We test driving software and train operators for a lunar mission, and need a four-wheeled lunar exploration rover for trials on Earth, on sand and crushed rock.
Field crews of two will carry it, drive it and repair it away from a workshop.

1. Quantity: 3 a year.
2. Cost: at most 15,000 euros each for parts and making, with any tooling paid off by one year's build.
3. Mass ready to drive: at most 10 kg. It travels whole in a case of 700 x 550 x 550 mm inside.
4. Speed on level ground: at least 0.25 m/s. It must turn on the spot.
5. All four wheels stay on the ground when any one stands on a 100 mm stone.
6. It anchors our 2 kg two-wheeled rover on a tether: 20 N, from up to 45° either side of astern, also while climbing 20° in loose soil.
7. If the link or the power fails on that slope, it may not roll faster than 30 mm/s.
8. One picture shows the ground in every direction, from 1.2 m off the camera to the horizon.
9. It measures distances ahead over at least 50° by 40°, also in full darkness.
10. It talks to our base station on 920 MHz and 2.4 GHz.
11. It runs 1.5 hours on a charge, at 14.4 V and an average of 43 W. It recharges within 8 hours from our 24 V supply, which has an XT60 plug. Crews must be able to change the battery in the field.
12. Environment: fine dust, light rain, full sun, 0 to 35 °C.
13. Handling: a hand leaning with 150 N on either end of the roof, a 100 N blow on the stop button, and a 40 N sideways push at the highest point.

---

**Ground, slope and hands: the load cases**

1. I size everything for the full 10 kg, or 98 N.
   - Climb: 98 × sin 20° = 34 N, plus 20 N of tether, plus about 14 N of soil drag (0.15 of the wheel load) is 68 N. At a wheel radius of 122.5 mm, shared evenly by four, that is 2.1 N m a wheel.
   - Lean: 150 N on the roof's rear edge acts 225 mm behind the middle and 70 mm to one side. It pitches the body with 34 N m and puts 120 N on the near rear wheel.

**Keeping four wheels down**

2. On a rigid frame, a 100 mm stone lifts another wheel off. Six wheels would add two drives and two wheels, over 1.7 kg on an estimated 9 kg, which breaks the limit. I use four wheels on two rockers, with a 370 mm wheelbase. The stone tilts one rocker by asin(100/370) = 16° against the other, so each swings 8° from the body. The stops stand at 20°.

3. The body has to hold its pitch between the rockers. Fixing it to one of them would pass on the full 16°. A balance bar over the roof would cross the camera's view, and behind the mast the battery hatch too. I put four module 1 mitre gears in a closed case on the belly plate, and the body takes the mean angle. The lean twists each half shaft with 17 N m. It also puts 148 N on the near side's wheels, 114 mm outside the pivot bearing, which bends that shaft with 17 N m: 28 MPa in the tube, and under 100 at the lead holes.

**Wheels for loose soil, without steering**

4. Steered wheels need four more actuators, which cost mass and money. The two sides run at different speeds instead. In a turn on the spot a wheel can pass on only what the soil grips: 0.6 × 24.5 N × 0.1225 m = 1.8 N m.

5. The wheel is 245 mm over 24 grousers and 80 mm wide. Its axle stands above a 100 mm stone; that of a 200 mm wheel would be level with the top. Wheels are printed solid in ASA, because a mould can't be paid off by 12 wheels. Plastic creeps under screws, so six bonded aluminium sleeves carry the clamping. The wheels' outer faces stand 257 mm from the rover's middle. At 227 mm, a 9 kg rover would hold only 88 × 0.227 = 20 N m against the 19 N m of the push at the mast's top, and an 8 kg one would fall over.

**Torque inside the hub**

6. Motors in the body would need chains or shafts down dusty arms, so each wheel has its own gearmotor: 12 W, 22 mm, with a 295:1 gearhead. At 17 mN m/A and 60% efficiency, 0.85 A gives 0.017 × 0.85 × 295 × 0.6 = 2.6 N m, taken as 2.5 rated. The 2.33 A limit gives 7 N m for about 2 s.

7. A wheel on the gearhead's 6 mm shaft loses: 50 N sideways at the tip bends it with 6.1 N m, or 290 MPa, and the gearhead's own bearings would have to hold that. The hub therefore runs on two 35 x 44 x 5 bearings round a housing that encloses the gearhead. The rim's middle lies 0.5 mm from the inner bearing's middle. A hexagon with 0.2 mm of play and 1 mm of end float passes torque only.

**Hollow arms and shafts**

8. Arms are 7075 tube, 18 mm with a 9 mm bore. Lean and stall together bend the inner end with 27 N m. Its 14 mm spigot has a section modulus of 223 mm³, so it sees 121 MPa. The wheel's middle is 51 mm outside the arm, and the lean twists it with 120 × 0.051 = 6 N m, or 14 MPa in the spigot. The grousers pass 2 mm from the arm.

9. Each 4 mm motor lead runs through arm, rocker centre and half shaft, where stones can't catch it. Inside the body it leaves the shaft by a grommet and flexes in a free loop, over 20° each way only.

**One picture all round**

10. A panning camera sees one way at a time. Four cameras give finer pictures, but need four windows and leads, and cost more. I choose one camera looking up at a hyperbolic mirror. To see the ground 1.2 m astern over the tail (236 mm back, 337 mm high), the viewpoint must stand 420 mm up; it stands at 445. Both antennas lie level across the tail, under the line of sight; upright, each would hide a strip about 2° wide.

11. The mirror sits on one 5 mm post in the middle, where the picture would show only the mast. The 40 N push puts 212 MPa on the tempered steel.

12. Stereo cameras fail in darkness, so a laser scanner of 60° by 50° looks out of the nose.

**Skins for three rovers a year**

13. Laminate skins would be lighter but need moulds. The flat-faceted skins are folded from 1 mm aluminium; the sculpted nose and tail are printed in ASA with 2 mm walls. In the sun, ASA outgrows aluminium by (95 − 23) × 10⁻⁶ × 50 K × 122 mm = 0.4 mm a side, so the lips stand 0.5 mm clear. Foam tape fills the seams.

**Power, and stopping without it**

14. The need is 43 W × 1.5 h = 65 Wh. The pack holds 14.4 V × 5.8 Ah = 84 Wh and lifts out through the roof hatch. The charger is on board.

15. Holding brakes would add four units. Relays short the motor windings whenever the stop button, link or supply drops out. The rover still creeps: at 10 kg, with the tether's 20 N and no soil drag, 1.64 N m a wheel gives 3.3 mN m at the motor, 0.2 A, 0.69 V and 40 rad/s, or 17 mm/s.

**Making**

- Laser cutting: belly plate, folded skins, lid, gaskets and felt.
- Turning: hubs, caps, housings, arms, shafts and mast parts.
- Milling: knuckles, rocker centres, pivot blocks, gear case, tether anchor and hatch.
- Printing in ASA: wheels, nose, tail, antenna bracket and battery cradle.
- Circuit boards: one power, two driver, one controller.
- Bought: gearmotors, bearings, gears, battery, camera, scanner, computer, inertial unit, radio, antennas, switches.

**Assembly and service**

1. Set gear case and pivot blocks on their dowels in the belly plate; add the keels.
2. Lay in side gears and spacers, slide in the half shafts, and lock them.
3. Close the case; mount computer, boards, scanner and cradle.
4. Bond the arms, bolt on the rockers, and feed the motor leads through.
5. Plug in and screw on the four drives; clip the leads.
6. Fit nose, tail and tether anchor, then the shell with its mast.
7. Fit wheels, battery, hatch and antennas.

A wheel comes off with six screws, a drive with six more and a plug. Arms are bonded, so crews need spare rockers. The electronics are reached by lifting the shell, whose camera lead must be unplugged.

**Check against the brief**

The model below still lacks the changes named here. It can't be released until the climb is solved or settled with the buyer.

1. Quantity: met; no process needs a mould.
2. Cost: still to be costed. Printing, folding, one camera and no steering serve it.
3. Mass: to be weighed; the estimate is 9 kg, which leaves 1 kg for the changes. Handles for the crew of two aren't in the model yet. Case: met, at 615 x 537 x 475 mm.
4. Speed: met on hard ground at 14.4 V, where 25 rpm gives 0.32 m/s at the tips. In soil the rim gives 0.27 m/s less slip, and at a nearly empty battery's 12 V only 0.22, a miss: the gearmotors under 6 must make 25 rpm at 12 V. Turning on the spot: 1.8 N m is within the rated 2.5; to be tested in soil, like the slip.
5. Stone: met, 8° needed of 20°. The body clears 156 mm, but the drives only about 95 mm, so a 100 mm stone can strike them. The wheels must grow by 12 mm in diameter to clear it.
6. Tether: met at 45°, where the line passes 391 mm behind the middle and the wheels end at 308. Climb: missed at 10 kg, in torque as a long climb and in grip outright. The mean of 2.1 N m is within the rated 2.5, but with the centre of mass about 180 mm up, (34 × 180 + 20 × 176)/370 = 26 N shifts to the rear pair. A rear wheel may then need 3.3 N m, which its motor gives only part of the time. At the 0.6 taken for turning, the soil holds only 0.6 × 98 × cos 20° = 55 N of the 68 N. The climb takes gearmotors rated for 4 N m at the speed under 4, as the soil drag is a guess; they add mass, cost and a new roll-away sum. It also takes wheels that grip with at least 0.76, to be tested in soil: at 9 kg the tether counts for more, and 83 N of wheel load must give 63 N of pull. If none do, would a gentler slope serve?
7. Roll-away: 17 mm/s by calculation with the present gearmotors, or 22 with their windings at 100 °C, to be tested. It never stands quite still.
8. Picture: met. Ground shows from 0.35 m at the sides between the wheels, 0.67 m ahead and at most 1.02 m astern. The longer antenna's tip is 286 mm out and 318 mm up, and past it the ground shows from 445 × 286/(445 − 318) = 1002 mm. Sky takes over half the image.
9. Distances: met, 60° by 50°.
10. Radio: both bands are there; the base station's protocol is to be asked of the buyer, and range tested on every heading, as a level antenna sends little off its ends and reaches an upright one poorly. If the base has upright ones, these must hang down the tail.
11. Run time: met by a new, warm pack, 84/43 = 1.95 h. With age and at 0 °C it must still give 65 Wh, to be tested. The 43 W average is to be tested; a steady climb takes more. Charging: about 6 h at 1 A, to be tested. Battery change: met, as the 70 x 76 mm pack passes the hatch's 137 x 96 mm opening.
12. Dust, rain and sun: to be tested; the charge socket needs a cap. Skins may reach 70 °C, but packs commonly stop at 60 and the charger at 40: the heat inside has to be worked out, and the dark skins made white if need be. ASA suits Earth trials, not the Moon's heat.
13. Push at the top: post and window bear it by calculation, with 212 MPa where even soft 420 steel takes about 345, and 8 where acrylic takes about 70; the 1 mm roof under the mast is to be tested. The push tips with 40 × 0.474 = 19 N m. At 9 kg the rover resists with 88 × 0.257 = 23 N m and stays on its wheels. One that weighs less gets ballast on the belly plate, up to 9 kg. From ahead or astern, 88 × 0.185 = 16 N m wouldn't hold it; if the buyer means that too, the wheelbase must pass 436 mm with the larger wheels under 5. Roof and button: to be tested; the wall behind the button is doubled to 4 mm.

design.py (build123d, millimetres) builds the pieces and their assembly, and ends with product, the parts list, where each made piece names the folder of its shop programs. Its other words: bodies: what moves as one, the first standing still; joins: how the copies of a body hold; joints: a tree, each at 0 in the pose drawn; holds_by: the pair that keeps a setting, or hand, or load; lifted: off the floor for this move; stops: copies that meet at the end of a range; couples: gears, screws, belts and cables; rolls: how it runs on the floor; cables: drawn only; order: each copy with the way it comes from, and how far; show: about six seconds of the product at work; along: threaded on before the wire is fixed; carries: the load of its use; yearly: how many are made in a year; spec: the ratings, loads, sizes and flows of such a product; drives: what moves each axis; tools: tool points with their payload. Part 1 of 4:

FILE: design.py
"""Four-wheeled lunar micro-rover: two rockers on a bevel differential, four hub drives, a mirror camera and a laser scanner.

x points forward, y to the left and z up; the origin lies on the floor under the rocker pivots.
"""

import functools
import math

from build123d import *


def polar(radius, angle):
    return radius * math.cos(math.radians(angle)), radius * math.sin(math.radians(angle))


def ring(count, diameter, start=0):
    return [polar(diameter / 2, start + 360 * k / count) for k in range(count)]


def grid(xs, ys):
    return [(x, y) for x in xs for y in ys]


def both_sides(half):
    """A closed outline from its half at y > 0, given from back to front."""
    return [(x, -y, *rest) for x, y, *rest in half] + half[::-1]


SIDES = RIGHT, LEFT = -1, 1
PITCH = {2.5: 0.45, 3: 0.5, 4: 0.7, 5: 0.8}
CLEAR = {2.5: 2.9, 3: 3.4, 4: 4.5, 5: 5.5}
SINK = {3: 6.8, 5: 11.3}  # countersinks, ISO 10642
DRILL_POINT, REAM_ROOM = 118, 0.5
PILOT_PLAY, GRIP, LEAD_IN = 0.05, 0.02, 0.4  # GRIP: seats of pins and outer rings are so much under size
SLIDE = 0.02  # journals are so much under size, g6: inner rings and gears go on by hand
SHORT_THREAD, LID_THREAD, LONG_THREAD, UNIT_THREAD = 7, 8.5, 11, 5  # depths of blind threads

# Axes
WHEELBASE, PIVOT_Z, ROCKER_SWING = 370, 195, 20
RIM_D, GROUSER_H = 200, 22.5
AXLE_Z = RIM_D / 2 + GROUSER_H
ARM_ANGLE = math.degrees(math.atan2(PIVOT_Z - AXLE_Z, WHEELBASE / 2))
ARM_REACH = math.hypot(PIVOT_Z - AXLE_Z, WHEELBASE / 2)
CORNERS = {"rear right": (-1, RIGHT), "front right": (1, RIGHT), "rear left": (-1, LEFT), "front left": (1, LEFT)}
SPOKE_ANGLE = {"rear right": 7, "front right": 90, "rear left": 15, "front left": 90}  # a wide spoke, from +x toward +z

# Wheel, with z outward from the rim's inner edge
RIM_Y, RIM_W, RIM_WALL, CROWN, CROWN_RUN = 177, 80, 3, 3.5, 18  # so far out, the wheels hold the rover up against 40 N at the mast's top
GROUSERS, GROUSER_ROOT, GROUSER_TIP, GROUSER_RAKE = 24, 5, 3, 5  # thick for ASA: the peak torque on one corner gives 15 MPa at the root, and 9 across the layers
NAVE_D, NAVE_BORE, NAVE_W, NAVE_RECESS = 68, 41, 19, 2
WIDE_SPOKE, SPOKE_POCKET, NARROW_SPOKE, SPOKE_SLOT, SPOKE_SLANT = 27, 16, 19, 4, 36
SPOKE_T, SPOKE_POCKET_DEPTH = 9, 6  # wide spokes flush with the rim, to lie on the printer's bed
SPOKE_BEVEL, SPOKE_BLEND = 1.5, 3
WHEEL_SCREWS = ring(6, 49)
# Sleeves are bonded into the nave, so that the screws clamp metal on metal. Their holes are drilled in a jig: they stray 0.15 at most, and a screw has 0.3 of play
SLEEVE_BORE, SLEEVE_D, SLEEVE_HOLE, SLEEVE_L = 3.6, 5, 5.1, NAVE_W - NAVE_RECESS

# Wheel drive; names that end in _Y are distances from the rover's centre plane
KNUCKLE_Y, HOUSING_Y, HUB_Y, INNER_BEARING_Y, OUTER_BEARING_Y = 152, 170, 208, 215, 235
GEARHEAD_Y, RETAINER_Y, DOG_Y, CAP_Y = 245, 248, 252, RIM_Y + RIM_W
WHEEL_BEARING = BEARING_BORE, BEARING_D, BEARING_W = 35, 44, 5  # 6707
SPRING_GAP, SPRING_STRIP, SPRING_WAVES = 0.6, 0.4, 5  # it presses with 35 N; under a greater side load the hub moves 0.2 and stops
GEARHEAD_D, GEARHEAD_L, GEARHEAD_PILOT, MOTOR_D, MOTOR_L, ENCODER_L = 32, 50, 20, 22, 32, 8  # a gearhead of four stages
SHAFT_D, SHAFT_L, SHAFT_FLAT = 6, 19, 2.5
GEARHEAD_SCREWS = ring(4, 26, 45)  # face of a 32 mm planetary gearhead
FLANGE_D, FLANGE_T, HOUSING_D, HOUSING_PILOT, LAND_D = 53, 4.5, 42, 40, 37.6
FLANGE_SCREWS = ring(6, 46, 30)
SPOT_D, SPOT_DEPTH, SPOT_ANGLES, SPOT_Z = 2, 0.6, (150, 210), (6.5, 14.5)  # blind: the motor's room breathes through the arm
# Motor lead: 3 x AWG 24 and 7 x AWG 28 in PTFE, each 0.9 across. It is fed through with its contacts crimped on, and their housing is clipped on at the knuckle
MOTOR_CABLE, LEAD_HOLE, LEAD_Y, LOOP_R = 4, 7, 165.5, 14.5
PLUG_T, PLUG_W, PLUG_SOCKET, PLUG_HEAD, PLUG_WALL, PLUG_Y, PLUG_ANGLE = 5, 11.9, 6.5, 2.5, 0.5, 161.5, 225  # JST PHD, 2 x 5 ways; it stays 1.8 clear of the cup's wall and 1.5 of its floor
CABLE_BEND = 3.4  # in diameters
HOUSING_L, HOUSING_FLOOR, LAND_Z = RETAINER_Y - HOUSING_Y, GEARHEAD_Y - HOUSING_Y, INNER_BEARING_Y - HOUSING_Y
# Turned outlines run round the section as (diameter, z, chamfer).
HOUSING = [(38, -1.5, 0.2), (HOUSING_PILOT - PILOT_PLAY, -1.5, 0.4), (HOUSING_PILOT - PILOT_PLAY, 0), (FLANGE_D, 0, 0.3), (FLANGE_D, FLANGE_T, 0.5),
           (HOUSING_D, FLANGE_T), (HOUSING_D, LAND_Z - 4, 0.3), (LAND_D, LAND_Z - 4), (LAND_D, LAND_Z, 0.3), (BEARING_BORE - SLIDE, LAND_Z), (BEARING_BORE - SLIDE, HOUSING_L, 0.6),
           (GEARHEAD_PILOT, HOUSING_L, 0.3), (GEARHEAD_PILOT, HOUSING_FLOOR), (32.2, HOUSING_FLOOR), (32.2, 37.5), (38, 34.5)]
HUB_D, HUB_L, HUB_FLANGE, HUB_RING, HUB_NECK, SEAL_D = 56, 32, 8, 49, 45.5, 46
HUB_NECK_Z, HUB_SEAL_W = 14, 6
HUB = [(SEAL_D, 0, 0.4), (HUB_RING, 0, 0.5), (HUB_RING, HUB_NECK_Z), (HUB_NECK, HUB_NECK_Z), (HUB_NECK, HUB_L - HUB_FLANGE), (HUB_D, HUB_L - HUB_FLANGE), (HUB_D, HUB_L, 0.5),
       (BEARING_D - GRIP, HUB_L, 0.3), (BEARING_D - GRIP, HUB_L - BEARING_W), (41.5, HUB_L - BEARING_W), (41.5, INNER_BEARING_Y + BEARING_W - HUB_Y),
       (BEARING_D - GRIP, INNER_BEARING_Y + BEARING_W - HUB_Y), (BEARING_D - GRIP, HUB_SEAL_W, 0.3), (SEAL_D, HUB_SEAL_W)]
SEAL_RING_BORE, SEAL_RING_D, SEAL_RING_W = HOUSING_D + 0.6, SEAL_D + 0.08, 3.5  # a labyrinth, which holds the felt behind it
SEAL_RING = [(SEAL_RING_BORE, 0), (SEAL_RING_D, 0), (SEAL_RING_D, SEAL_RING_W, 0.4), (SEAL_RING_BORE, SEAL_RING_W)]
HUB_FELT_T, FELT_ON_SHAFT, FELT_IN_SEAT = 3, 0.4, 0.6  # felt rings are cut so much tighter, which squeezes them by a tenth
RETAINER_D, RETAINER_HOLE, RETAINER_T, RETAINER_SKIRT = 38.5, 12, 3, RETAINER_Y - OUTER_BEARING_Y - BEARING_W - SPRING_GAP
RETAINER = [(35.1, -RETAINER_SKIRT, 0.3), (RETAINER_D, -RETAINER_SKIRT), (RETAINER_D, RETAINER_T, 0.4), (RETAINER_HOLE, RETAINER_T), (RETAINER_HOLE, 0), (35.1, 0)]
# The dog is clamped on the gearhead's shaft, against the end of its flat. Its hexagon floats in a socket in the hub cap, and passes torque only
DOG_D, DOG_T, DOG_L, DOG_BORE, DOG_SLIT, DOG_SLIT_END = 18, 6.5, 12, SHAFT_D + 0.02, 1, -5
CLAMP_SEAT, CLAMP_Y, CLAMP_STEP = 4, 5.6, 2.7
HEX, HEX_PLAY, END_FLOAT = 13, 0.2, 1
DOG = [(0, 0), (DOG_D, 0, 0.3), (DOG_D, DOG_T, 0.3), (15, DOG_T), (15, DOG_L, 1), (0, DOG_L)]
DOG_SCREWS, SOCKET_Y, SOCKET_T, SOCKET_SEAT = ring(5, 22, 36), DOG_Y + DOG_T + END_FLOAT, DOG_L - DOG_T - END_FLOAT, 27
SOCKET_D = SOCKET_SEAT - 2 * PILOT_PLAY
SOCKET = [(HEX, 0, 0.6), (SOCKET_D, 0, 0.3), (SOCKET_D, SOCKET_T, 0.5), (HEX, SOCKET_T)]
CAP_T, BOSS_D, BOSS_H, BOSS_SINK, BOSS_SINK_D = 3, 30, 11, 2.5, 6
CAP_SEAT, CAP_ROOM = SOCKET_Y + SOCKET_T - CAP_Y, 16
CAP = [(SOCKET_SEAT, -3, 0.4), (NAVE_BORE - 0.4, -3, 0.5), (NAVE_BORE - 0.4, 0), (HUB_D, 0, 0.3), (HUB_D, CAP_T, 0.5), (BOSS_D, CAP_T), (BOSS_D, BOSS_H, 0.6), (0, BOSS_H),
       (0, CAP_SEAT + END_FLOAT), (CAP_ROOM, CAP_SEAT + END_FLOAT), (CAP_ROOM, CAP_SEAT), (SOCKET_SEAT, CAP_SEAT)]
PEG_HOLES, PEG_D, PEG_DEPTH, BOSS_EYE = ring(5, 22)[1:], 2, 2, 4  # for the pin spanner; blind, like the eye between them
BOSS_SLOT_W, BOSS_SLOT_DEPTH = 1.5, 1.5

# Rocker
ARM_Y, CENTRE_Y, CENTRE_T, COVER_T = 166, 155, 22, 3
CENTRE_END, CENTRE_END_W, KNUCKLE_TIP, KNUCKLE_TIP_W = 51, 27, 46, 19
LUG_X, LUG_H, LUG_SLOPE = 27, 25, 15  # the lug's back slopes to the arm, and clears the tail at full swing
CUP_DEPTH = 16  # the knuckle is a cup round the encoder, its plug and a loop of its lead, so that no lead crosses the housing's joint
ARM_D, ARM_ROOT_D, ARM_CONE, ARM_CONE_D, ARM_BORE = 18, 22, 24, 19, 9
ARM_L = ARM_REACH - CENTRE_END - KNUCKLE_TIP
ROOT_SPIGOT, ROOT_L, TIP_SPIGOT, TIP_L, SPIGOT_FLAT, FLAT_W = 14, 18, 13, 14, 0.6, 6
ARM = [(ARM_BORE, -ROOT_L, 0.3), (ROOT_SPIGOT - PILOT_PLAY, -ROOT_L, 0.5), (ROOT_SPIGOT - PILOT_PLAY, 0), (ARM_ROOT_D, 0), (ARM_ROOT_D, 2), (ARM_CONE_D, ARM_CONE), (ARM_D, ARM_CONE),
       (ARM_D, ARM_L, 0.8), (TIP_SPIGOT - PILOT_PLAY, ARM_L), (TIP_SPIGOT - PILOT_PLAY, ARM_L + TIP_L, 0.5), (ARM_BORE, ARM_L + TIP_L, 0.3)]
ARM_SCREW_IN = 7  # set screws, from each shoulder
ARM_WAYS = (-ARM_ANGLE, 180 + ARM_ANGLE)
ARM_SCREWS = [polar(CENTRE_END - ARM_SCREW_IN, a) for a in ARM_WAYS]
COVER_SCREWS = grid((-24.5, 24.5), (9.5,)) + grid((-34, 34), (-24,))
COVER_DISH_D, COVER_DISH, COVER_SINK_D, COVER_SINK = 43, 1, 6, 1.7
CENTRE_POCKET, CENTRE_FLOOR, CENTRE_RECESS, CENTRE_BORE = 34, 6.5, 3, 18

# Pivots and differential
# A hand of 150 N on the tail twists each half shaft with 17 N m: 90 MPa at its lead holes and 160 on its key.
# It also bends the near one with 17 N m at the pivot block: 28 MPa there, and under 100 at the lead holes.
PIVOT_BEARING = JOURNAL_D, SEAT_D, SEAT_W = 20, 32, 7  # 6804
CASE_BEARING = CASE_JOURNAL, CASE_SEAT, _ = 17, 30, SEAT_W  # 6903
SHAFT_END_Y, SHAFT_FLANGE_D, SHAFT_FLANGE_T, SHAFT_BORE, SHAFT_BORE_L = CENTRE_Y + CENTRE_RECESS, 34, 5, 14, 95
CASE_BEARING_Y, BLOCK_Y, GEAR_SCREW_Y, PIN_D = 34, 100, 22, 3
CASE_END_Y = CASE_BEARING_Y + SEAT_W
PINION = PINION_BORE, PINION_HUB, PINION_BACK = 10, 22, 24
SIDE_GEAR = GEAR_BORE, GEAR_HUB, GEAR_BACK = 12, 24, 27
SHAFT_SCREWS, SHAFT_DOWEL = ring(4, 26, 45), (0, 13)
SHAFT_TIP_Y, KEY_Y, KEY_W, KEY_L, KEY_SEAT, KEYWAY = 9, 18.5, 4, 16, GEAR_BORE / 2 - 2.5, GEAR_BORE / 2 + 1.8  # parallel key, DIN 6885 A
HALF_SHAFT = [(0, SHAFT_TIP_Y), (GEAR_BORE - SLIDE, SHAFT_TIP_Y, 0.5), (GEAR_BORE - SLIDE, GEAR_BACK), (CASE_JOURNAL - SLIDE, GEAR_BACK, 0.6), (CASE_JOURNAL - SLIDE, CASE_END_Y), (JOURNAL_D - SLIDE, CASE_END_Y, 0.4),
              (JOURNAL_D - SLIDE, SHAFT_END_Y - SHAFT_FLANGE_T), (SHAFT_FLANGE_D - PILOT_PLAY, SHAFT_END_Y - SHAFT_FLANGE_T, 0.3), (SHAFT_FLANGE_D - PILOT_PLAY, SHAFT_END_Y, 0.5), (0, SHAFT_END_Y)]
# Each motor lead leaves shaft and spacer by a round hole of its own, where a grommet grips it. It flexes in a free loop between there and a clip on the pivot block.
LEAD_EXITS, LEAD_LOOPS, LEAD_LOOP_Z = [(MOTOR_CABLE / 2 + 0.1, 72), (-MOTOR_CABLE / 2 - 0.1, 86)], [(32, 84), (46, 97)], 250  # (x, y)
GROMMET_L, GROMMET_COLLAR, GROMMET_H = 6, 10, 2
CLIP_SCREWS, CLIP_W, CLIP_T, CLIP_REACH = (-23, 23), 7, 1, 7
# The shaft's shoulder bears on the case's bearing, and the spacer, which is screwed to the shaft, on the block's. The spacer carries the rocker's stop: an arc slot over a pin in the gear case.
SPACER_Y, SPACER_D, SPACER_BORE, SPACER_HUB, SPACER_HUB_L, SPACER_SCREW, SPACER_SCREW_Y = CASE_END_Y + 1, 24, JOURNAL_D + 0.1, 29, 19, 5, 53.5
SPACER_L = BLOCK_Y - SPACER_Y - 0.1  # end play
STOP_R, STOP_D, STOP_L, STOP_IN, STOP_SLOT, STOP_GATE, STOP_DISC, STOP_DISC_T = 20, 5, 14, 7, 5.4, 6, 50, 4.5
STOP_SWING = ROCKER_SWING - math.degrees((STOP_SLOT - STOP_D) / 2 / STOP_R)
SPACER = [(SPACER_BORE, 0, 0.3), (STOP_DISC, 0, 0.3), (STOP_DISC, STOP_DISC_T, 0.3), (SPACER_HUB, STOP_DISC_T),
          (SPACER_HUB, SPACER_HUB_L, 0.5), (SPACER_D, SPACER_HUB_L), (SPACER_D, SPACER_L, 0.3), (SPACER_BORE, SPACER_L, 0.3)]
PIVOT_SEAL_D, PIVOT_SEAL_W, PIVOT_SEAL_DEPTH, SEAL_WEB = 26, 4, 4.5, 2
MODULE, TEETH, TOOTH_FACE, BACKLASH = 1, 30, 6, 0.12
CROSS_PIN_D, BUSH_BORE, BUSH_D, BUSH_L, BUSH_FLANGE = 8, 8.03, 16, 12, 1.5
BUSH = [(BUSH_BORE, -BUSH_L, 0.2), (PINION_BORE - 0.03, -BUSH_L, 0.3), (PINION_BORE - 0.03, 0), (BUSH_D, 0), (BUSH_D, BUSH_FLANGE - 0.1), (BUSH_BORE, BUSH_FLANGE - 0.1)]
CASE_L, CASE_W, CASE_H, CASE_FLOOR, CASE_R = 60, 2 * CASE_END_Y, 45, 2.5, 7
CASE_ROOM = (2 * (PINION_BACK + BUSH_FLANGE), 62)
CASE_SCREWS, CASE_DOWELS, SHOULDER_D = grid((-24.5, 24.5), (-35.5, 35.5)), [(-14, -36), (14, 36)], 27
CASE_RELIEF = 4  # the threads in the case's foot begin so deep, and its screws stretch over 1.6 diameters
# Case and blocks each stand on two dowels in the belly plate: one in a reamed hole, the other in a slot that points at it and takes up 0.5 each way in their distance
DOWEL_D, DOWEL_L, DOWEL_DEPTH, DOWEL_SLOT = 4, 8, 6, 1
BLOCK_W, BLOCK_EAR_W, BLOCK_EAR_H, BLOCK_EAR_CUT, BLOCK_STEP, BLOCK_STEP_H = 60, 120, 9, 9, 8.5, 9.5
BLOCK_SCREWS, BLOCK_DOWELS, BLOCK_SCREW_Y = (-23, 23), (-13, 13), 104

SKIN, BEND_R, WALL, PLATE_T = 1, 3, 2, 2.5
ROOF_Z, ROOF_Y, CREASE_Z, CREASE_Y, WAIST_Z, HULL_Y, BILGE_Z, BILGE_Y, PLATE_Z, LIP_Z = 337, 73, 294, 87, 215, 122, 177, 110, 166, 205.5
BELLY_Z, FLOOR_Z, WAIST_Y = PLATE_Z - SKIN, PLATE_Z + PLATE_T, HULL_Y - SKIN
BLOCK_T, BLOCK_H = WAIST_Y - SKIN - BLOCK_Y, CASE_H
SHELL_SIDE = [(WAIST_Y, LIP_Z), (WAIST_Y, WAIST_Z), (CREASE_Y, CREASE_Z), (ROOF_Y, ROOF_Z)]  # (y, z)
SHELL_LINE = SHELL_SIDE + [(-y, z) for y, z in SHELL_SIDE[::-1]]
KEEL_LINE = [(92, BELLY_Z), (BILGE_Y, BELLY_Z), (HULL_Y, BILGE_Z), (HULL_Y, WAIST_Z)]
KEEL_FRONT, KEEL_REAR, SHAFT_WAY = 82, -148, JOURNAL_D + 2
# The shell's lip drops into a slot between keel and pivot block. The block is set back and chamfered there, and the keel stands KEEL_SPRING degrees open until the waist screws draw it in
LAP_PLAY, LAP_LEAD_IN, LAP_DEPTH, KEEL_SPRING = 0.4, 1.5, 8.5, 1.5
NOSE_SEAM = [(KEEL_FRONT, 150), (KEEL_FRONT, WAIST_Z + 1), (119, CREASE_Z), (127, ROOF_Z + 6)]  # (x, z)
TAIL_SEAM = [(KEEL_REAR, 150), (KEEL_REAR, WAIST_Z + 2), (-218, 245), (-218, CREASE_Z), (-234, ROOF_Z + 6)]
SEAM_GAP, NOSE_LIP, TAIL_LIP = 0.3, 17, 22
LIP_GAP = 0.5  # at 70 C the lips of nose and tail grow 0.4 a side more than the shell; at the screws' bosses the skins spring out with them
LAPS = {1: (NOSE_SEAM, NOSE_LIP), -1: (TAIL_SEAM, TAIL_LIP)}
# The seams of hatch, nose, tail and waist are laps with foam in them, squeezed from GASKET_T to GASKET_GAP
GASKET_T, GASKET_GAP, TAPE_W, TAPE_IN, GASKET_EYE = 1.5, 1, 4, 1, 11.5
SILL_OUT, SILL_IN, SILL_H = 3.5, 6, 3
WAIST_SCREW_Z, BLOCK_SIDE_SCREWS = 210, (-54, -31, 31, 54)
NOSE_SCREWS, TAIL_SCREWS = [(114, 305), (92, 252), (75, 199)], [(-210, 249), (-136, WAIST_SCREW_Z)]  # (x, z)
INSERT_D, INSERT_L, INSERT_HOLE, INSERT_BOSS = 4, 4, 6, 9  # heat-set insert M3
PLATE = both_sides([(-179, 85, 4), (KEEL_REAR + 1, 85, 2), (KEEL_REAR + 1, 108, 2), (KEEL_FRONT - 1, 108, 2), (KEEL_FRONT - 1, 85, 2), (116, 85, 4)])
KEEL_SCREWS, KEEL_SCREW_Y = (-120, -70, 60), 101
PLATE_THREAD = 2.5  # threads in the belly plate are as long as they are wide
NOSE_FLOOR_SCREWS, TAIL_FLOOR_SCREWS, LEDGE_L, LEDGE_W, LEDGE_H = grid((106,), (-45, 45)), grid((-170,), (-60, 60)), 140, 15, 8
# Nose and tail: side outlines (x, z), and facets by three corners on the left side
# The brow's rows are x, half width at the height of the crease, bottom, top, and the height of the bevel between top and side.
BROW = [(90, 99, 268, 346, 5), (110, 91.5, 273, 342.5, 5), (130, 83.5, 278, 338, 5), (150, 74, 283, 332.5, 9), (170, 62, 289, 325.5, 15), (190, 50, 295, 316.5, 10), (204, 36, 299, 309, 4)]
BROW_LEAN = 0.26  # inward, for each mm upward
CHEEK_POINT, CREASE_POINT, BUMPER_POINT, APEX, WAIST_POINT = (145, 79, 282), (120, CREASE_Y, CREASE_Z), (137, 105, 214), (117, 103, 256), (KEEL_FRONT + 3, HULL_Y, WAIST_Z - 2)
CHEEKS = [(60, 220), (150, 220), (172, 303), (60, 303)]
CHEEK_FACETS = [[CREASE_POINT, CHEEK_POINT, APEX], [CHEEK_POINT, (171, 50, 290), (131, 88, 243)], [WAIST_POINT, APEX, BUMPER_POINT]]
BUMPER = [(60, BELLY_Z), (124, BELLY_Z), (155, 186), (158, 214), (134, 250), (60, 250)]
BUMPER_FACETS = [CHEEK_FACETS[2], [WAIST_POINT, (KEEL_FRONT + 3, HULL_Y, 190), BUMPER_POINT], [BUMPER_POINT, (135, 105, 190), (158, 52, 214)],
                 [BUMPER_POINT, (158, 52, 214), (121, 98, 243)], [(135, 105, 190), (155, 52, 186), (112, 104, 170)]]
SNOUT = [(125, 226), (181, 226), (192, 305), (125, 305)]
SNOUT_FACETS = [[(190, 35, 290), (181, 34, 226), (172, 47, 290)], [(172, 47, 290), (163, 46, 226), (130, 66, 290)]]
EYE_W, EYE_H, EYE_Z, EDGE_R, BLEND_X = 62, 58, 259, 3, 128
DUCT_X, DUCT_LEAD_IN, COLLAR_X, COLLAR_T, COLLAR_SQUEEZE = 155, 1.2, 158, 6, 1  # the opening runs back over a foam collar on the scanner
TAIL_X, TAIL_TOP_X, TAIL_KNEE_Z = -222, -236, 292
TAIL = [(-120, BELLY_Z), (-120, ROOF_Z), (TAIL_TOP_X, ROOF_Z), (TAIL_X, TAIL_KNEE_Z), (TAIL_X, 200), (-182, BELLY_Z)]
TAIL_FACETS = [[(KEEL_REAR - 3, HULL_Y, 180), (KEEL_REAR - 3, HULL_Y, WAIST_Z), (TAIL_X, 109, WAIST_Z)]]
TAIL_LEAN = math.degrees(math.atan2(TAIL_X - TAIL_TOP_X, ROOF_Z - TAIL_KNEE_Z))
HATCH_X, HATCH_L, HATCH_W, HATCH_T, HATCH_R, HATCH_RIM = -118, 165, 124, 2.5, 5, 14
HATCH_FIELD, HATCH_FIELD_DEPTH = (52, 34), 0.4
HATCH_SCREWS, HATCH_SPACER_D = [p for p in grid((-75.5, 0, 75.5), (-55, 0, 55)) if any(p)], 8  # the screws clamp on spacers that are bonded to the roof
CLINCH_HOLE, STANDOFF_H = 4.2, 10  # self-clinching nuts and standoffs M3

# Camera mast
TUBE_D, TUBE_H, HOOD_H, TUBE_SPIGOT, TUBE_THREAD, RING_THREAD, FINE_PITCH = 53, 42, 29, 42, 50, 48, 1
TUBE_SCREWS, TUBE_RELIEF, HOOD_SOCKET, MAST_BORE, BEAD_D = ring(4, 47.5), 48.4, 10, 39, 54
FOOT_GASKET, FOOT_GAP = 1, 0.85  # silicone, 40 Shore A, under the tube; the tube's spigot stops on the camera plate and sets its squeeze
TUBE = [(MAST_BORE, -SKIN), (TUBE_SPIGOT - 0.3, -SKIN, 0.3), (TUBE_SPIGOT - 0.3, FOOT_GAP), (TUBE_D, FOOT_GAP, 0.3), (TUBE_D, TUBE_H - 2), (BEAD_D, TUBE_H - 1.5), (BEAD_D, TUBE_H, 0.3), (TUBE_RELIEF, TUBE_H),
        (TUBE_RELIEF, TUBE_H + 2), (TUBE_THREAD, TUBE_H + 2), (TUBE_THREAD, TUBE_H + 7, 0.7), (45, TUBE_H + 7), (45, 14), (MAST_BORE, 12)]
# The window stands flush with ring and hood, so that no water stays on it. Its flange squeezes an O-ring; what seeps down the ring's thread leaves by a weep hole at the back
WINDOW_D, WINDOW_T, WINDOW_Z, WINDOW_HOLE, WINDOW_PLUG, RING_BORE = 45, 6, 18, 6, 10, 41
O_RING_BORE, O_RING_CORD, GROOVE_D, GROOVE_DEPTH, WEEP_D = 39, 1.5, 42.8, 1.15, 1.5
WINDOW_TOP, RING_H, GROOVE_Z = HOOD_H - WINDOW_Z, HOOD_H - WINDOW_Z - WINDOW_T, WINDOW_Z - GROOVE_DEPTH
WEEP, WEEP_L = ((-TUBE_D / 2, 0, WINDOW_Z + WEEP_D / 2 + 0.1), (-1, 0, 0)), (TUBE_D - WINDOW_D) / 2
HOOD = [(TUBE_THREAD, 0, 0.3), (TUBE_D, 0, 0.3), (TUBE_D, HOOD_H, 0.8), (RING_THREAD, HOOD_H), (RING_THREAD, WINDOW_Z + WINDOW_T - 2), (WINDOW_D + 0.4, WINDOW_Z + WINDOW_T - 2), (WINDOW_D + 0.4, WINDOW_Z),
        (GROOVE_D, WINDOW_Z), (GROOVE_D, GROOVE_Z), (MAST_BORE, GROOVE_Z), (MAST_BORE, 15), (48, 12), (48, HOOD_SOCKET), (TUBE_THREAD, HOOD_SOCKET)]
WINDOW = [(WINDOW_HOLE, -WINDOW_PLUG), (MAST_BORE - 0.4, -WINDOW_PLUG, 0.5), (MAST_BORE - 0.4, 0), (WINDOW_D, 0, 0.3), (WINDOW_D, WINDOW_T, 0.3), (RING_BORE - 0.4, WINDOW_T), (RING_BORE - 0.4, WINDOW_TOP, 0.3),
          (WINDOW_HOLE, WINDOW_TOP, 0.3)]
RING = [(RING_BORE, 0, 0.3), (RING_THREAD, 0, 0.7), (RING_THREAD, RING_H, 0.3), (RING_BORE, RING_H, 0.3)]
RING_NOTCH, RING_NOTCHES = 1.5, ring(2, 44)
MIRROR_Z, MIRROR_D, MIRROR_A, MIRROR_B, MIRROR_TIP, MIRROR_RIM, MIRROR_DISH_D, MIRROR_DISH = 436, 71, 46, 30, 7, 7, 56, 12  # a hyperbola of half-axes A and B, under a plain rim
POST_D, POST_Z = 5, ROOF_Z + TUBE_H + HOOD_H
POST_L = MIRROR_Z - POST_Z
# Both ends of the post are plain shanks in deep seats. The foot is bonded and sealed in the window with flexible epoxy: 40 N at the cap puts 8 MPa on the acrylic, and 210 on the post
POST_FOOT, POST_FOOT_D, POST_HEAD, POST_COLLAR, POST_STEM = WINDOW_TOP + WINDOW_PLUG - 0.5, WINDOW_HOLE - 0.1, 12, 7.5, POST_D - PILOT_PLAY
POST = [(0, -POST_FOOT), (POST_FOOT_D, -POST_FOOT, 0.5), (POST_FOOT_D, 0), (POST_COLLAR, 0), (POST_COLLAR, 0.5), (POST_STEM, 3), (POST_STEM, POST_L + POST_HEAD, 0.4), (0, POST_L + POST_HEAD)]
SHADE_D, SHADE_H, SHADE_SINK, SHADE_SINK_D = 90, 7, 2.5, 6.5
SHADE = [(CLEAR[3], -MIRROR_DISH), (12, -MIRROR_DISH, 0.5), (12, -2), (MIRROR_DISH_D - 0.1, -2, 0.4), (MIRROR_DISH_D - 0.1, 0), (MIRROR_D + 2, 0), (SHADE_D, 4.5), (SHADE_D, SHADE_H, 0.5),
         (SHADE_SINK_D, SHADE_H), (SHADE_SINK_D, SHADE_H - SHADE_SINK), (CLEAR[3], SHADE_H - SHADE_SINK)]
CAMERA_PLATE_D, CAMERA_W, CAMERA_H, LENS_D, LENS_H, CAMERA_SCREWS = 58, 29, 30, 27, 28, ring(4, 34, 45)
CAMERA_DROP = 28  # puts the lens's pupil, seen through the window, on the mirror's second focus: the view runs from 54 degrees down, with the wheels in it, to 24 up

# Rear face
ANTENNA_OUT, ANTENNA_LONG, ANTENNA_SHORT = 8, 159, 94  # both lie level across the tail, in one line, under the camera's line of sight
BRACKET_Y, BRACKET_DROP, BRACKET_W, BRACKET_H, BRACKET_T, BRACKET_SCREWS, POD_W = 19, 12, 76, 14, 2.5, (-32, 0, 32), 14  # the screws sit BRACKET_DROP under the antennas
SMA_D, SMA_PITCH, SMA_BODY, SMA_NUT = 6.35, 25.4 / 36, 8, 2  # SMA, 1/4-36
COAX_D, COAX_HOLE, COAX_Y, COAX_Z = 1.8, 10, 11, 317.5  # an SMA plug, 9.2 over its corners, passes the hole; a split grommet shuts it
RADIO_SCREWS, RADIO_Z, RADIO_SIZE, RADIO_COAX_Y = (-47, 47), 251, (106, 34, 14), 15
PANEL_Z, CHARGE_Y, STOP_Y, ISOLATOR_Y, BUTTON_H = 219, 14, -15, -70, 15
PANEL_T, PANEL_W, PANEL_TOP = 4, 170, 233  # the wall is doubled behind the switches
CHARGE_W, CHARGE_H, CHARGE_SCREWS = 16, 8.5, (-12.5, 12.5)  # XT60 panel socket
BUSHING_D, BUSHING_PITCH, PANEL_NUT = 12, 0.75, 2.5  # panel switches with an M12 x 0.75 bushing

# Equipment
SCANNER_X, SCANNER_L, SCANNER_W, SCANNER_Z, SCANNER_H, SCANNER_R, SCANNER_LENS_Z = 70, 96, 58, 232, 54, 3, 264
STAND_X, STAND_L, STAND_T, STAND_Y, STAND_FOOT, STAND_R = 79, 42, 1.5, 57, 18, 2
STAND_SCREWS, SCANNER_SCREWS = grid((-12, 12), (-STAND_Y - 11.5, STAND_Y + 11.5)), grid((-3, 15), (-20, 20))
STAND_H = SCANNER_Z - FLOOR_Z
BATTERY_X, BATTERY_L, BATTERY_W, BATTERY_H = -72, 70, 76, 40
CRADLE_T, CRADLE_FLOOR, CRADLE_H, CRADLE_PLAY, CRADLE_EAR = 2, 2.5, 11, 0.3, 10
CRADLE_SCREWS, STRAP_W, STRAP_T = grid((-20, 20), (-45.5, 45.5)), 20, 1.5  # the strap opens by hand, and the pack lifts out through the hatch
IMU_X, IMU_Y, IMU_H, IMU_BASE, IMU_SCREWS = 42, -88, 14, 1.5, ((-16, 0), (16, 0))
COMPUTER_H, UNIT_BASE, PORT_H = 22, 2, 3
COMPUTER_PORTS = {"supply": (-18, 20), "radio": (-18, -20), "controller": (18, 20), "scanner": (18, -10)}
# The camera's lead, 300 long, has right-angle USB-C plugs and lies in a loop beside the scanner: it is plugged in with the shell lifted by 150
USB_W, USB_T, USB_L, USB_HEAD_L, USB_HEAD_W, USB_HEAD_H, USB_BOOT = 8.3, 2.5, 6.5, 18, 12, 8, 6
USB_CABLE, USB_Y, USB_LOOP_X, USB_LOOP_Y = 3.5, -18, 118, -52
SCANNER_PORTS, RADIO_PORT, BATTERY_LEADS = {"supply": (5, 42), "data": (-10, 28)}, -20, -28  # (y, z) on its back; y; x
ANCHOR_X, ANCHOR_W, ANCHOR_FOOT, ANCHOR_SCREWS = -146, 8, 8, ((-12.5, 0), (12.5, 0))
ANCHOR_EYE, ANCHOR_EYE_AT, ANCHOR_BOSS, ANCHOR_RISE, ANCHOR_BREAK = 6, (-68, 10), 7, 41, 0.8  # from this eye the tether clears the wheels to 60 degrees off astern
BOARD_T, BOARD_Z, BOARD_R, BOARD_HOLE, BOARD_RIM, SOCKET_H = 1.6, PLATE_Z + STANDOFF_H, 2, 3.2, 4.5, 3
BOARD_SIZE = {"power": (50, 112), "driver": (108, 42), "controller": (50, 76)}
BOARD_POSTS = {"power": [(-13, 1)]}  # a fifth standoff, between the relay and the converters
BOARD_AT = {"power": [(-137, 0, 0)], "driver": [(-89, -78.5, 0), (-89, 78.5, 180)], "controller": [(64, 0, 0)]}  # x, y, turn
SOCKETS = {"power": {"battery": (6, -42), "thermistor": (6, -51), "isolator": (-17, -28), "right driver": (19, -32), "left driver": (19, 28.5), "stop": (-19, 7.5), "controller": (-19, 36), "scanner": (-7, 50.5),
                     "computer": (5, 50), "charger": (19, 42)},
           "driver": {"motor A": (-29, -16.5), "motor B": (29, -16.5), "supply": (-37, 14.5), "control": (37, 17)},
           "controller": {"right driver": (-20, -22), "left driver": (-20, 22), "supply": (-20, 0), "computer": (-12, 22), "inertial unit": (-12, -22)}}


def inset(corners, gap, closed=True):
    """The corners moved to the left of their direction by gap: inward on a counter-clockwise outline."""
    points, moved = [Vector(*c[:2]) for c in corners], []
    for k, corner in enumerate(corners):
        before, after = (points[k] - points[k - 1]).normalized(), (points[(k + 1) % len(points)] - points[k]).normalized()
        if not closed:
            before, after = after if k == 0 else before, before if k == len(points) - 1 else after
        way = (before + after) / (1 + before.dot(after))
        radius = [max(r - math.copysign(gap, gap * before.cross(after).Z), 0.5) for r in corner[2:]]
        moved.append((points[k].X - way.Y * gap, points[k].Y + way.X * gap, *radius))
    return moved


def outline(corners, plane=Plane.XY):
    """A face through corners (x, y, radius); the radius may be left off."""
    with BuildSketch() as sketch:
        Polygon(*[c[:2] for c in corners], align=None)
        for x, y, *radius in corners:
            if radius:
                fillet(sketch.vertices().sort_by_distance((x, y, 0))[0], radius[0])
    return plane * sketch.sketch.face()


def chamfered(profile):
    """A turned outline as (radius, z), with its chamfers cut."""
    points, cut = [Vector(d / 2, z) for d, z, *_ in profile], []
    for k, (_, _, *size) in enumerate(profile):
        beside = (points[k - 1], points[(k + 1) % len(points)])
        cut += [points[k] + (p - points[k]).normalized() * size[0] for p in beside] if size else [points[k]]
    return [(p.X, p.Y) for p in cut]


def section(profile):
    return outline(chamfered(profile), Plane.XZ)


def folded(line, thickness, radius, plane=Plane.YZ):
    """The section of a bent sheet whose outer face follows line."""
    middle = inset(line, thickness / 2, closed=False)
    with BuildSketch() as sketch:
        with BuildLine():
            FilletPolyline(*middle, radius=radius + thickness / 2)
        trace(line_width=thickness)
    return plane * sketch.sketch.face()


def facing(point, way):
    """A place whose z points out of the face at point."""
    return Plane(origin=point, z_dir=way).location


def on_top(points, z):
    return [Pos(x, y, z) for x, y in points]


def underneath(points, z):
    return [Pos(x, y, z) * Rot(180, 0, 0) for x, y in points]


def point_length(d):
    return d / 2 / math.tan(math.radians(DRILL_POINT / 2))


def drill(places, d, depth, point=True):
    """Holes from each place down its z, depth deep at full size."""
    tip = point_length(d) * point
    bit = Solid.revolve(outline([(0, 0), (0, -depth - tip), (d / 2, -depth), (d / 2, 0)], Plane.XZ), 360, Axis.Z)
    add([place * bit for place in places], mode=Mode.SUBTRACT)


def core_depth(size, depth):
    return depth + 3 * PITCH[size]


def tap(places, size, depth):
    """Blind threads, with the core hole three pitches deeper."""
    drill(places, size - PITCH[size], core_depth(size, depth))
    drill(places, size, depth, point=False)


def bore(places, d, depth, floor=()):
    """Seats with a lead-in; the floor is flat, or runs through the given (radius, depth)."""
    corners = [(0, 0), (d / 2 + LEAD_IN, 0), (d / 2, LEAD_IN), (d / 2, depth), *(floor or [(0, depth)])]
    seat = Solid.revolve(outline([(r, -z) for r, z in corners], Plane.XZ), 360, Axis.Z)
    add([place * seat for place in places], mode=Mode.SUBTRACT)


def pilot_drill(d):
    """The stock drill that goes before a reamer."""
    return round(d - 0.2, 1) if d <= 13 else round(d) - 0.5


def ream(places, d, depth):
    """Blind holes, drilled a little deeper than they are reamed."""
    pilot, drilled = pilot_drill(d), depth + REAM_ROOM
    bore(places, d, depth, [(pilot / 2, drilled), (0, drilled + point_length(pilot))])


def dowel_slot(grown=0):
    with BuildSketch() as slot:
        SlotCenterToCenter(DOWEL_SLOT, DOWEL_D + GRIP + 2 * grown)
    return slot.sketch.face()


def slot_for_dowel(place):
    """Along the place's x and down its z, with a lead-in."""
    extrude(place * dowel_slot(), amount=-DOWEL_DEPTH, mode=Mode.SUBTRACT)
    extrude(place * dowel_slot(LEAD_IN), amount=-2 * LEAD_IN, taper=45, mode=Mode.SUBTRACT)


def countersink(places, depth, size=3):
    drill(places, CLEAR[size], depth, point=False)
    cone = Solid.make_cone(0, SINK[size] / 2, SINK[size] / 2, Plane.XY.offset(-SINK[size] / 2))
    add([place * cone for place in places], mode=Mode.SUBTRACT)


ABOVE, BELOW = (Align.CENTER, Align.CENTER, Align.MIN), (Align.CENTER, Align.CENTER, Align.MAX)


def hexagon(flats, z=0):
    return outline(ring(6, flats / math.cos(math.radians(30))), Plane.XY.offset(z))


def turned(profile):
    with BuildPart() as piece:
        revolve(section(profile), Axis.Z)
    return piece.part


# Wheels and drives

def barrel(wall):
    """The section of what lies inside the crowned rim, wall under its outer face."""
    edge, crown = RIM_D / 2 - wall, RIM_D / 2 + CROWN - wall
    return outline([(0, 0), (edge, 0), (crown, CROWN_RUN, 40), (crown, RIM_W - CROWN_RUN, 40), (edge, RIM_W), (0, RIM_W)], Plane.XZ)


def wide_spoke():
    root, end, half = NAVE_D / 2, RIM_D / 2 + CROWN, WIDE_SPOKE / 2
    with BuildPart() as spoke:
        extrude(outline(both_sides([(root - 10, half + 4), (root - 1, half + 4, 2), (root + 1, half, 2), (end, half)]), Plane.XY.offset(RIM_W)), amount=SPOKE_T, dir=(0, 0, -1))
        with BuildSketch(Plane.XY.offset(RIM_W)):
            with Locations((64, 0)):
                RectangleRounded(54, SPOKE_POCKET, 2)
        extrude(amount=-SPOKE_POCKET_DEPTH, mode=Mode.SUBTRACT)
        chamfer(spoke.faces().sort_by(Axis.Z)[-1].inner_wires()[0].edges(), SPOKE_BEVEL)
    return spoke.part


def narrow_spoke():
    root, end, half = NAVE_D / 2, RIM_D / 2 + CROWN, NARROW_SPOKE / 2
    with BuildPart() as spoke:
        extrude(outline(both_sides([(root - 10, half + 7), (root + 5, half + 1, 12), (end, half)])), amount=RIM_W)
        side = [(root - 10, RIM_W - 15), (root + 2, RIM_W - 15, 10), (end, 17), (end, 34), (end - 2, 34), (end - 2, 25.5, SPOKE_BLEND), (root - 5, RIM_W), (root - 10, RIM_W)]
        extrude(outline(side, Plane.XZ), amount=NAVE_D, both=True, mode=Mode.INTERSECT)
        with BuildSketch(Plane(Location((72, 0, 45), (0, SPOKE_SLANT, 0)))):
            SlotOverall(54, SPOKE_SLOT)
        extrude(amount=12, both=True, mode=Mode.SUBTRACT)
    return spoke.part


def make_wheel():
    foot = RIM_D / 2 + CROWN
    with BuildPart() as tread:
        revolve(barrel(0), Axis.Z)
        blade = outline(both_sides([(RIM_D / 2 - 2, GROUSER_ROOT / 2 + 1), (foot, GROUSER_ROOT / 2 + 1), (foot + 1.5, GROUSER_ROOT / 2), (AXLE_Z, GROUSER_TIP / 2)]))
        extrude([Rot(0, 0, 360 * k / GROUSERS) * blade for k in range(GROUSERS)], amount=RIM_W)
        revolve(outline([(RIM_D / 2 + 0.5, 0), (AXLE_Z + 1, 0), (AXLE_Z + 1, GROUSER_RAKE)], Plane.XZ), Axis.Z, mode=Mode.SUBTRACT)
        revolve(barrel(RIM_WALL), Axis.Z, mode=Mode.SUBTRACT)
    with BuildPart() as wheel:
        revolve(section([(0, RIM_W - NAVE_W), (NAVE_D, RIM_W - NAVE_W, 2), (NAVE_D, RIM_W, 2), (0, RIM_W)]), Axis.Z)
        with PolarLocations(0, 3):
            add(wide_spoke())
        with PolarLocations(0, 3, start_angle=60):
            add(narrow_spoke())
        revolve(barrel(RIM_WALL / 2), Axis.Z, mode=Mode.INTERSECT)
        add(tread.part)
        drill([Pos(0, 0, RIM_W)], NAVE_BORE, NAVE_W, point=False)
        drill(underneath([(0, 0)], RIM_W - NAVE_W), HUB_D + 0.4, NAVE_RECESS, point=False)
        drill(on_top(WHEEL_SCREWS, RIM_W), SLEEVE_HOLE, NAVE_W, point=False)
    return wheel.part


def make_hub_cap():
    with BuildPart() as cap:
        revolve(section(CAP), Axis.Z)
        drill(on_top(WHEEL_SCREWS, CAP_T), CLEAR[3], CAP_T)
        drill(on_top(DOG_SCREWS, BOSS_H), CLEAR[3], BOSS_H - CAP_SEAT, point=False)
        drill(on_top(DOG_SCREWS, BOSS_H), BOSS_SINK_D, BOSS_SINK, point=False)
        drill(on_top(PEG_HOLES, BOSS_H), PEG_D, PEG_DEPTH)
        drill([Pos(0, 0, BOSS_H)], BOSS_EYE, BOSS_SLOT_DEPTH, point=False)
        with Locations((BOSS_D / 4 + 0.5, 0, BOSS_H)):
            Box(BOSS_D / 2 + 1, BOSS_SLOT_W, BOSS_SLOT_DEPTH, align=BELOW, mode=Mode.SUBTRACT)
    return cap.part


def make_wheel_hub():
    with BuildPart() as hub:
        revolve(section(HUB), Axis.Z)
        drill(on_top(WHEEL_SCREWS, HUB_L), 3, HUB_FLANGE, point=False)
    return hub.part


HOUSING_SPOTS = [((*polar(HOUSING_D / 2, a), z), (*polar(1, a), 0)) for a in SPOT_ANGLES for z in SPOT_Z]


def make_drive_housing():
    with BuildPart() as housing:
        revolve(section(HOUSING), Axis.Z)
        drill(on_top(FLANGE_SCREWS, FLANGE_T), 3, FLANGE_T, point=False)
        drill(on_top(GEARHEAD_SCREWS, HOUSING_L), CLEAR[3], HOUSING_L - HOUSING_FLOOR, point=False)
        drill([facing(*spot) for spot in HOUSING_SPOTS], SPOT_D, SPOT_DEPTH)
    return housing.part


def felt_ring(shaft, seat, thickness):
    with BuildPart() as felt:
        with BuildSketch():
            Circle((seat + FELT_IN_SEAT) / 2)
            Circle((shaft - FELT_ON_SHAFT) / 2, mode=Mode.SUBTRACT)
        extrude(amount=thickness)
    return felt.part


def make_hub_seal():
    return felt_ring(LAND_D, SEAL_D, HUB_FELT_T)


def make_seal_ring():
    return turned(SEAL_RING)


def make_bearing_retainer():
    with BuildPart() as retainer:
        revolve(section(RETAINER), Axis.Z)
        countersink(on_top(GEARHEAD_SCREWS, RETAINER_T), RETAINER_T)
    return retainer.part


def flatted(d, flat):
    """The section of the gearhead's shaft."""
    with BuildSketch() as sketch:
        Circle(d / 2)
        split(bisect_by=Plane.YZ.offset(flat), keep=Keep.BOTTOM)
    return sketch.sketch.face()


CLAMP_SCREW = ((CLAMP_SEAT, CLAMP_Y, DOG_T / 2), (1, 0, 0))


def make_drive_dog():
    """The slit lies along the shaft's flat, so that the screw shuts the bore on it."""
    with BuildPart() as dog:
        extrude(hexagon(HEX - HEX_PLAY), amount=DOG_L)
        Cylinder(DOG_D / 2, DOG_T, align=ABOVE)
        revolve(section(DOG), Axis.Z, mode=Mode.INTERSECT)
        extrude(flatted(DOG_BORE, SHAFT_FLAT), amount=DOG_L, mode=Mode.SUBTRACT)
        with Locations((CLAMP_SEAT, CLAMP_STEP)):
            Box(DOG_D, DOG_D, DOG_L, align=Align.MIN, mode=Mode.SUBTRACT)
        drill([facing(*CLAMP_SCREW)], 3, DOG_D, point=False)
        drill([facing(*CLAMP_SCREW)], CLEAR[3], CLAMP_SEAT, point=False)
        with Locations((0, DOG_SLIT_END)):
            Box(DOG_SLIT, DOG_D, DOG_L, align=(Align.CENTER, Align.MIN, Align.MIN), mode=Mode.SUBTRACT)
    return dog.part


def make_dog_socket():
    with BuildPart() as socket:
        revolve(section(SOCKET), Axis.Z)
        extrude(hexagon(HEX), amount=SOCKET_T, mode=Mode.SUBTRACT)
        drill(on_top(DOG_SCREWS, SOCKET_T), 3, SOCKET_T, point=False)
    return socket.part


# Rockers

def knuckle_outline():
    with BuildSketch() as drop:
        Circle(FLANGE_D / 2)
        corner = (KNUCKLE_TIP, KNUCKLE_TIP_W / 2)
        tangent = math.degrees(math.atan2(corner[1], corner[0]) + math.acos(FLANGE_D / 2 / math.hypot(*corner)))
        Polygon(*both_sides([polar(FLANGE_D / 2, tangent), corner]), align=None)
    return drop.sketch.face()


KNUCKLE_SOCKET, KNUCKLE_LEAD = (((KNUCKLE_TIP, 0, y - KNUCKLE_Y), (1, 0, 0)) for y in (ARM_Y, LEAD_Y))
LEAD_L = KNUCKLE_TIP - HOUSING_PILOT / 2 + 1

def make_knuckle():
    disc = HOUSING_Y - KNUCKLE_Y
    with BuildPart() as knuckle:
        extrude(knuckle_outline(), amount=LUG_H)
        with Locations((LUG_X, 0, disc)):
            Box(2 * FLANGE_D, 2 * FLANGE_D, LUG_H, align=(Align.MAX, Align.CENTER, Align.MIN), mode=Mode.SUBTRACT)
        split(bisect_by=Plane(Location((LUG_X, 0, 0), (0, -LUG_SLOPE, 0))))
        bore([Pos(0, 0, disc)], HOUSING_PILOT, CUP_DEPTH)
        drill(on_top(FLANGE_SCREWS, disc), CLEAR[3], disc)
        bore([facing(*KNUCKLE_SOCKET)], TIP_SPIGOT, TIP_L + 1)
        drill([facing(*KNUCKLE_LEAD)], LEAD_HOLE, LEAD_L, point=False)
        drill([Pos(KNUCKLE_TIP - ARM_SCREW_IN, 0, LUG_H)], 3, LUG_H - ARM_Y + KNUCKLE_Y, point=False)
    return knuckle.part


ARM_FLATS = [(ROOT_SPIGOT / 2 - SPIGOT_FLAT, -ARM_SCREW_IN), (TIP_SPIGOT / 2 - SPIGOT_FLAT, ARM_L + ARM_SCREW_IN)]


def make_rocker_arm():
    with BuildPart() as arm:
        revolve(section(ARM), Axis.Z)
        with Locations([(x, 0, z) for x, z in ARM_FLATS]):
            Box(2, ARM_D, FLAT_W, align=(Align.MIN, Align.CENTER, Align.CENTER), mode=Mode.SUBTRACT)
    return arm.part


def centre_outline():
    (x, y), (u, v) = polar(CENTRE_END, -ARM_ANGLE), polar(CENTRE_END_W / 2, 90 - ARM_ANGLE)
    half = [(14, -24, 30), (x - u, y - v), (x + u, y + v), (13, 22.5, 12)]
    return outline(half + [(-x, *rest) for x, *rest in half[::-1]])


ARM_SOCKETS = [((*polar(CENTRE_END, a), ARM_Y - CENTRE_Y), (*polar(1, a), 0)) for a in ARM_WAYS]


def make_rocker_centre():
    sockets = [facing(*s) for s in ARM_SOCKETS]
    with BuildPart() as centre:
        extrude(centre_outline(), amount=CENTRE_T)
        drill([Pos(0, 0, CENTRE_T)], CENTRE_POCKET, CENTRE_T - CENTRE_FLOOR, point=False)
        drill([Pos(0, 0, CENTRE_FLOOR)], CENTRE_BORE, CENTRE_FLOOR, point=False)
        bore(underneath([(0, 0)], 0), SHAFT_FLANGE_D, CENTRE_RECESS)
        drill(on_top(SHAFT_SCREWS, CENTRE_FLOOR), CLEAR[3], CENTRE_FLOOR, point=False)
        drill(on_top([SHAFT_DOWEL], CENTRE_FLOOR), PIN_D + 0.1, CENTRE_FLOOR, point=False)
        drill(sockets, pilot_drill(ROOT_SPIGOT), ROOT_L + 1)
        bore(sockets, ROOT_SPIGOT, ROOT_L + 1)
        drill(sockets, ARM_BORE, CENTRE_END - CENTRE_POCKET / 2 + 2, point=False)
        drill(on_top(ARM_SCREWS, CENTRE_T), 3, CENTRE_T / 2, point=False)
        tap(on_top(COVER_SCREWS, CENTRE_T), 3, SHORT_THREAD)
    return centre.part


def make_pivot_cover():
    with BuildPart() as cover:
        extrude(centre_outline(), amount=COVER_T)
        drill([Pos(0, 0, COVER_T)], COVER_DISH_D, COVER_DISH, point=False)
        drill(on_top(COVER_SCREWS, COVER_T), CLEAR[3], COVER_T)
        drill(on_top(COVER_SCREWS, COVER_T), COVER_SINK_D, COVER_SINK, point=False)
    return cover.part


# Body

def side_screw(x, z, side):
    """Point and outward way of a screw in the body's side."""
    if z < WAIST_Z:
        return Vector(x, side * HULL_Y, z), Vector(0, side, 0)
    (y0, z0), (y1, z1) = next((a, b) for a, b in zip(SHELL_SIDE, SHELL_SIDE[1:]) if a[1] <= z < b[1])
    return Vector(x, side * (y0 + (y1 - y0) * (z - z0) / (z1 - z0)), z), Vector(0, side * (z1 - z0), y0 - y1).normalized()


SIDE_SCREWS = NOSE_SCREWS + TAIL_SCREWS + [(x, WAIST_SCREW_Z) for x in BLOCK_SIDE_SCREWS]
SHELL_EDGE = [(x + SEAM_GAP, z) for x, z in TAIL_SEAM[::-1]] + [(x - SEAM_GAP, z) for x, z in NOSE_SEAM]


def hatch_opening():
    with BuildSketch() as opening:
        RectangleRounded(HATCH_L - 2 * HATCH_RIM, HATCH_W - 2 * HATCH_RIM, HATCH_R)
    return opening.sketch.face()


def make_shell():
    with BuildPart() as shell:
        extrude(folded(SHELL_LINE, SKIN, BEND_R), amount=300, both=True)
        extrude(outline(SHELL_EDGE, Plane.XZ), amount=HULL_Y + 1, both=True, mode=Mode.INTERSECT)
        extrude(Pos(HATCH_X, 0, ROOF_Z) * hatch_opening(), amount=-SKIN, mode=Mode.SUBTRACT)
        drill([Pos(HATCH_X + x, y, ROOF_Z) for x, y in HATCH_SCREWS], CLINCH_HOLE, SKIN)
        drill([Pos(0, 0, ROOF_Z)], TUBE_SPIGOT, SKIN, point=False)
        drill(on_top(TUBE_SCREWS, ROOF_Z), CLEAR[2.5], SKIN)
        drill([facing((0, side * WAIST_Y, PIVOT_Z), (0, side, 0)) for side in SIDES], SHAFT_WAY, SKIN, point=False)
        drill([facing(*side_screw(x, z, side)) for x, z in SIDE_SCREWS if z > LIP_Z for side in SIDES], CLEAR[3], 3 * SKIN)
    return shell.part


KEEL_FOOT_HOLES = [(x, KEEL_SCREW_Y, CLEAR[PLATE_THREAD]) for x in KEEL_SCREWS] + [(x, BLOCK_SCREW_Y, CLEAR[4]) for x in BLOCK_SCREWS]


def make_left_keel():
    with BuildPart() as keel:
        extrude(folded(KEEL_LINE, SKIN, BEND_R, Plane.YZ.offset(KEEL_REAR + SEAM_GAP)), amount=KEEL_FRONT - KEEL_REAR - 2 * SEAM_GAP, dir=(1, 0, 0))
        drill([facing((0, HULL_Y, PIVOT_Z), (0, 1, 0))], SHAFT_WAY, SKIN, point=False)
        drill([facing(*side_screw(x, z, LEFT)) for x, z in SIDE_SCREWS if z < WAIST_Z], CLEAR[3], SKIN)
        for x, y, d in KEEL_FOOT_HOLES:
            drill([Pos(x, y, PLATE_Z)], d, SKIN)
    return keel.part


def make_right_keel():
    with BuildPart() as keel:
        add(mirror(make_left_keel(), Plane.XZ, mode=Mode.PRIVATE))
    return keel.part


def make_keel_gasket():
    """Runs from the tail's lip to the nose's, with the shell's edge pressed into its top; it dips round the half shaft, between keel and block."""
    top, inner, outer = LIP_Z + TAPE_W / 4 - PIVOT_Z, GASKET_EYE, GASKET_EYE + TAPE_W
    back, front, under = KEEL_REAR + TAIL_LIP, KEEL_FRONT - NOSE_LIP, top - TAPE_W
    with BuildPart() as gasket:
        extrude(outline([(back, top), (back, under), (-outer, under), (-outer, -outer, 6), (outer, -outer, 6), (outer, under), (front, under), (front, top),
                         (inner, top), (inner, -inner, 2), (-inner, -inner, 2), (-inner, top)]), amount=GASKET_T, dir=(0, 0, 1))
    return gasket.part


def hull(wall, skirt=HULL_Y):
    """The body's cross-section, wall inside its outer face; skirt is its half width under the waist."""
    knuckle = WAIST_Z - (skirt - WAIST_Y) * (CREASE_Z - WAIST_Z) / (WAIST_Y - CREASE_Y)
    r = BEND_R + SKIN
    half = [(BILGE_Y, BELLY_Z, r), (skirt, BILGE_Z + skirt - HULL_Y, r), (skirt, knuckle, r), (CREASE_Y, CREASE_Z), (ROOF_Y, ROOF_Z, r)]
    return outline(inset(half + [(-y, *rest) for y, *rest in half[::-1]], wall), Plane.YZ)


def faceted(side_view, facets, wall):
    """A part of the nose or tail: the hull cut to its side outline and its facets, all wall inside their outer faces."""
    with BuildPart() as block:
        extrude(hull(wall), amount=300, both=True)
        extrude(outline(inset(side_view, wall), Plane.XZ), amount=HULL_Y + 1, both=True, mode=Mode.INTERSECT)
        for side in SIDES:
            for corners in facets:
                a, b, c = (Vector(x, side * y, z) for x, y, z in corners)
                normal = (b - a).cross(c - a)
                split(bisect_by=Plane(origin=a, z_dir=normal * math.copysign(1, side * normal.Y)).offset(-wall), keep=Keep.BOTTOM)
        if not wall and (blended := block.edges().filter_by(lambda e: e.center().X > BLEND_X)):
            fillet(blended, EDGE_R)
    return block.part


def brow(wall):
    rows = []
    for x, width, bottom, top, bevel in BROW:
        y = lambda z: width - BROW_LEAN * (z - CREASE_Z)
        half = [(y(bottom), bottom, 1.5), (y(top - bevel), top - bevel, 5), (y(top) - 0.6 * bevel, top, 4)]
        rows.append(outline(inset(half + [(-y, *rest) for y, *rest in half[::-1]], 1.15 * wall), Plane.YZ.offset(x - wall * (x == BROW[-1][0]))))
    with BuildPart() as hood:
        loft(rows)
        extrude(hull(wall), amount=300, both=True, mode=Mode.INTERSECT)
    return hood.part


def nose_body(wall):
    with BuildPart() as body:
        add(faceted(CHEEKS, CHEEK_FACETS, wall))
        add(faceted(BUMPER, BUMPER_FACETS, wall))
        add(faceted(SNOUT, SNOUT_FACETS, wall))
        add(brow(wall))
    return body.part


def tail_body(wall):
    with BuildPart() as body:
        add(faceted(TAIL, TAIL_FACETS, wall))
        if not wall:
            back = body.faces().filter_by(lambda f: f.normal_at().X < -0.5)
            fillet(back.edges().filter_by(lambda e: abs(e.center().Y) > 1 or e.center().Z > ROOF_Z - 1), EDGE_R)
    return body.part


def beyond(seam, shift, way):
    """All that lies beyond a seam, toward way along x; the seam is first moved forward by shift."""
    line = inset(seam, -shift, closed=False)
    with BuildPart() as room:
        extrude(outline(line + [(way * 300, line[-1][1]), (way * 300, line[0][1])], Plane.XZ), amount=HULL_Y + 5, both=True)
    return room.part


def side_seats(screws):
    """Where the side screws' bosses bear on the inside of the skins; at the waist two skins overlap."""
    return [facing(*side_screw(x, z, side)) * Pos(0, 0, -SKIN * (2 if LIP_Z < z < WAIST_Z else 1)) for x, z in screws for side in SIDES]


def insert_bosses(seats):
    with Locations(seats):
        Cylinder(INSERT_BOSS / 2, INSERT_HOLE + 2, align=BELOW)
    drill(seats, INSERT_D, INSERT_HOLE, point=False)
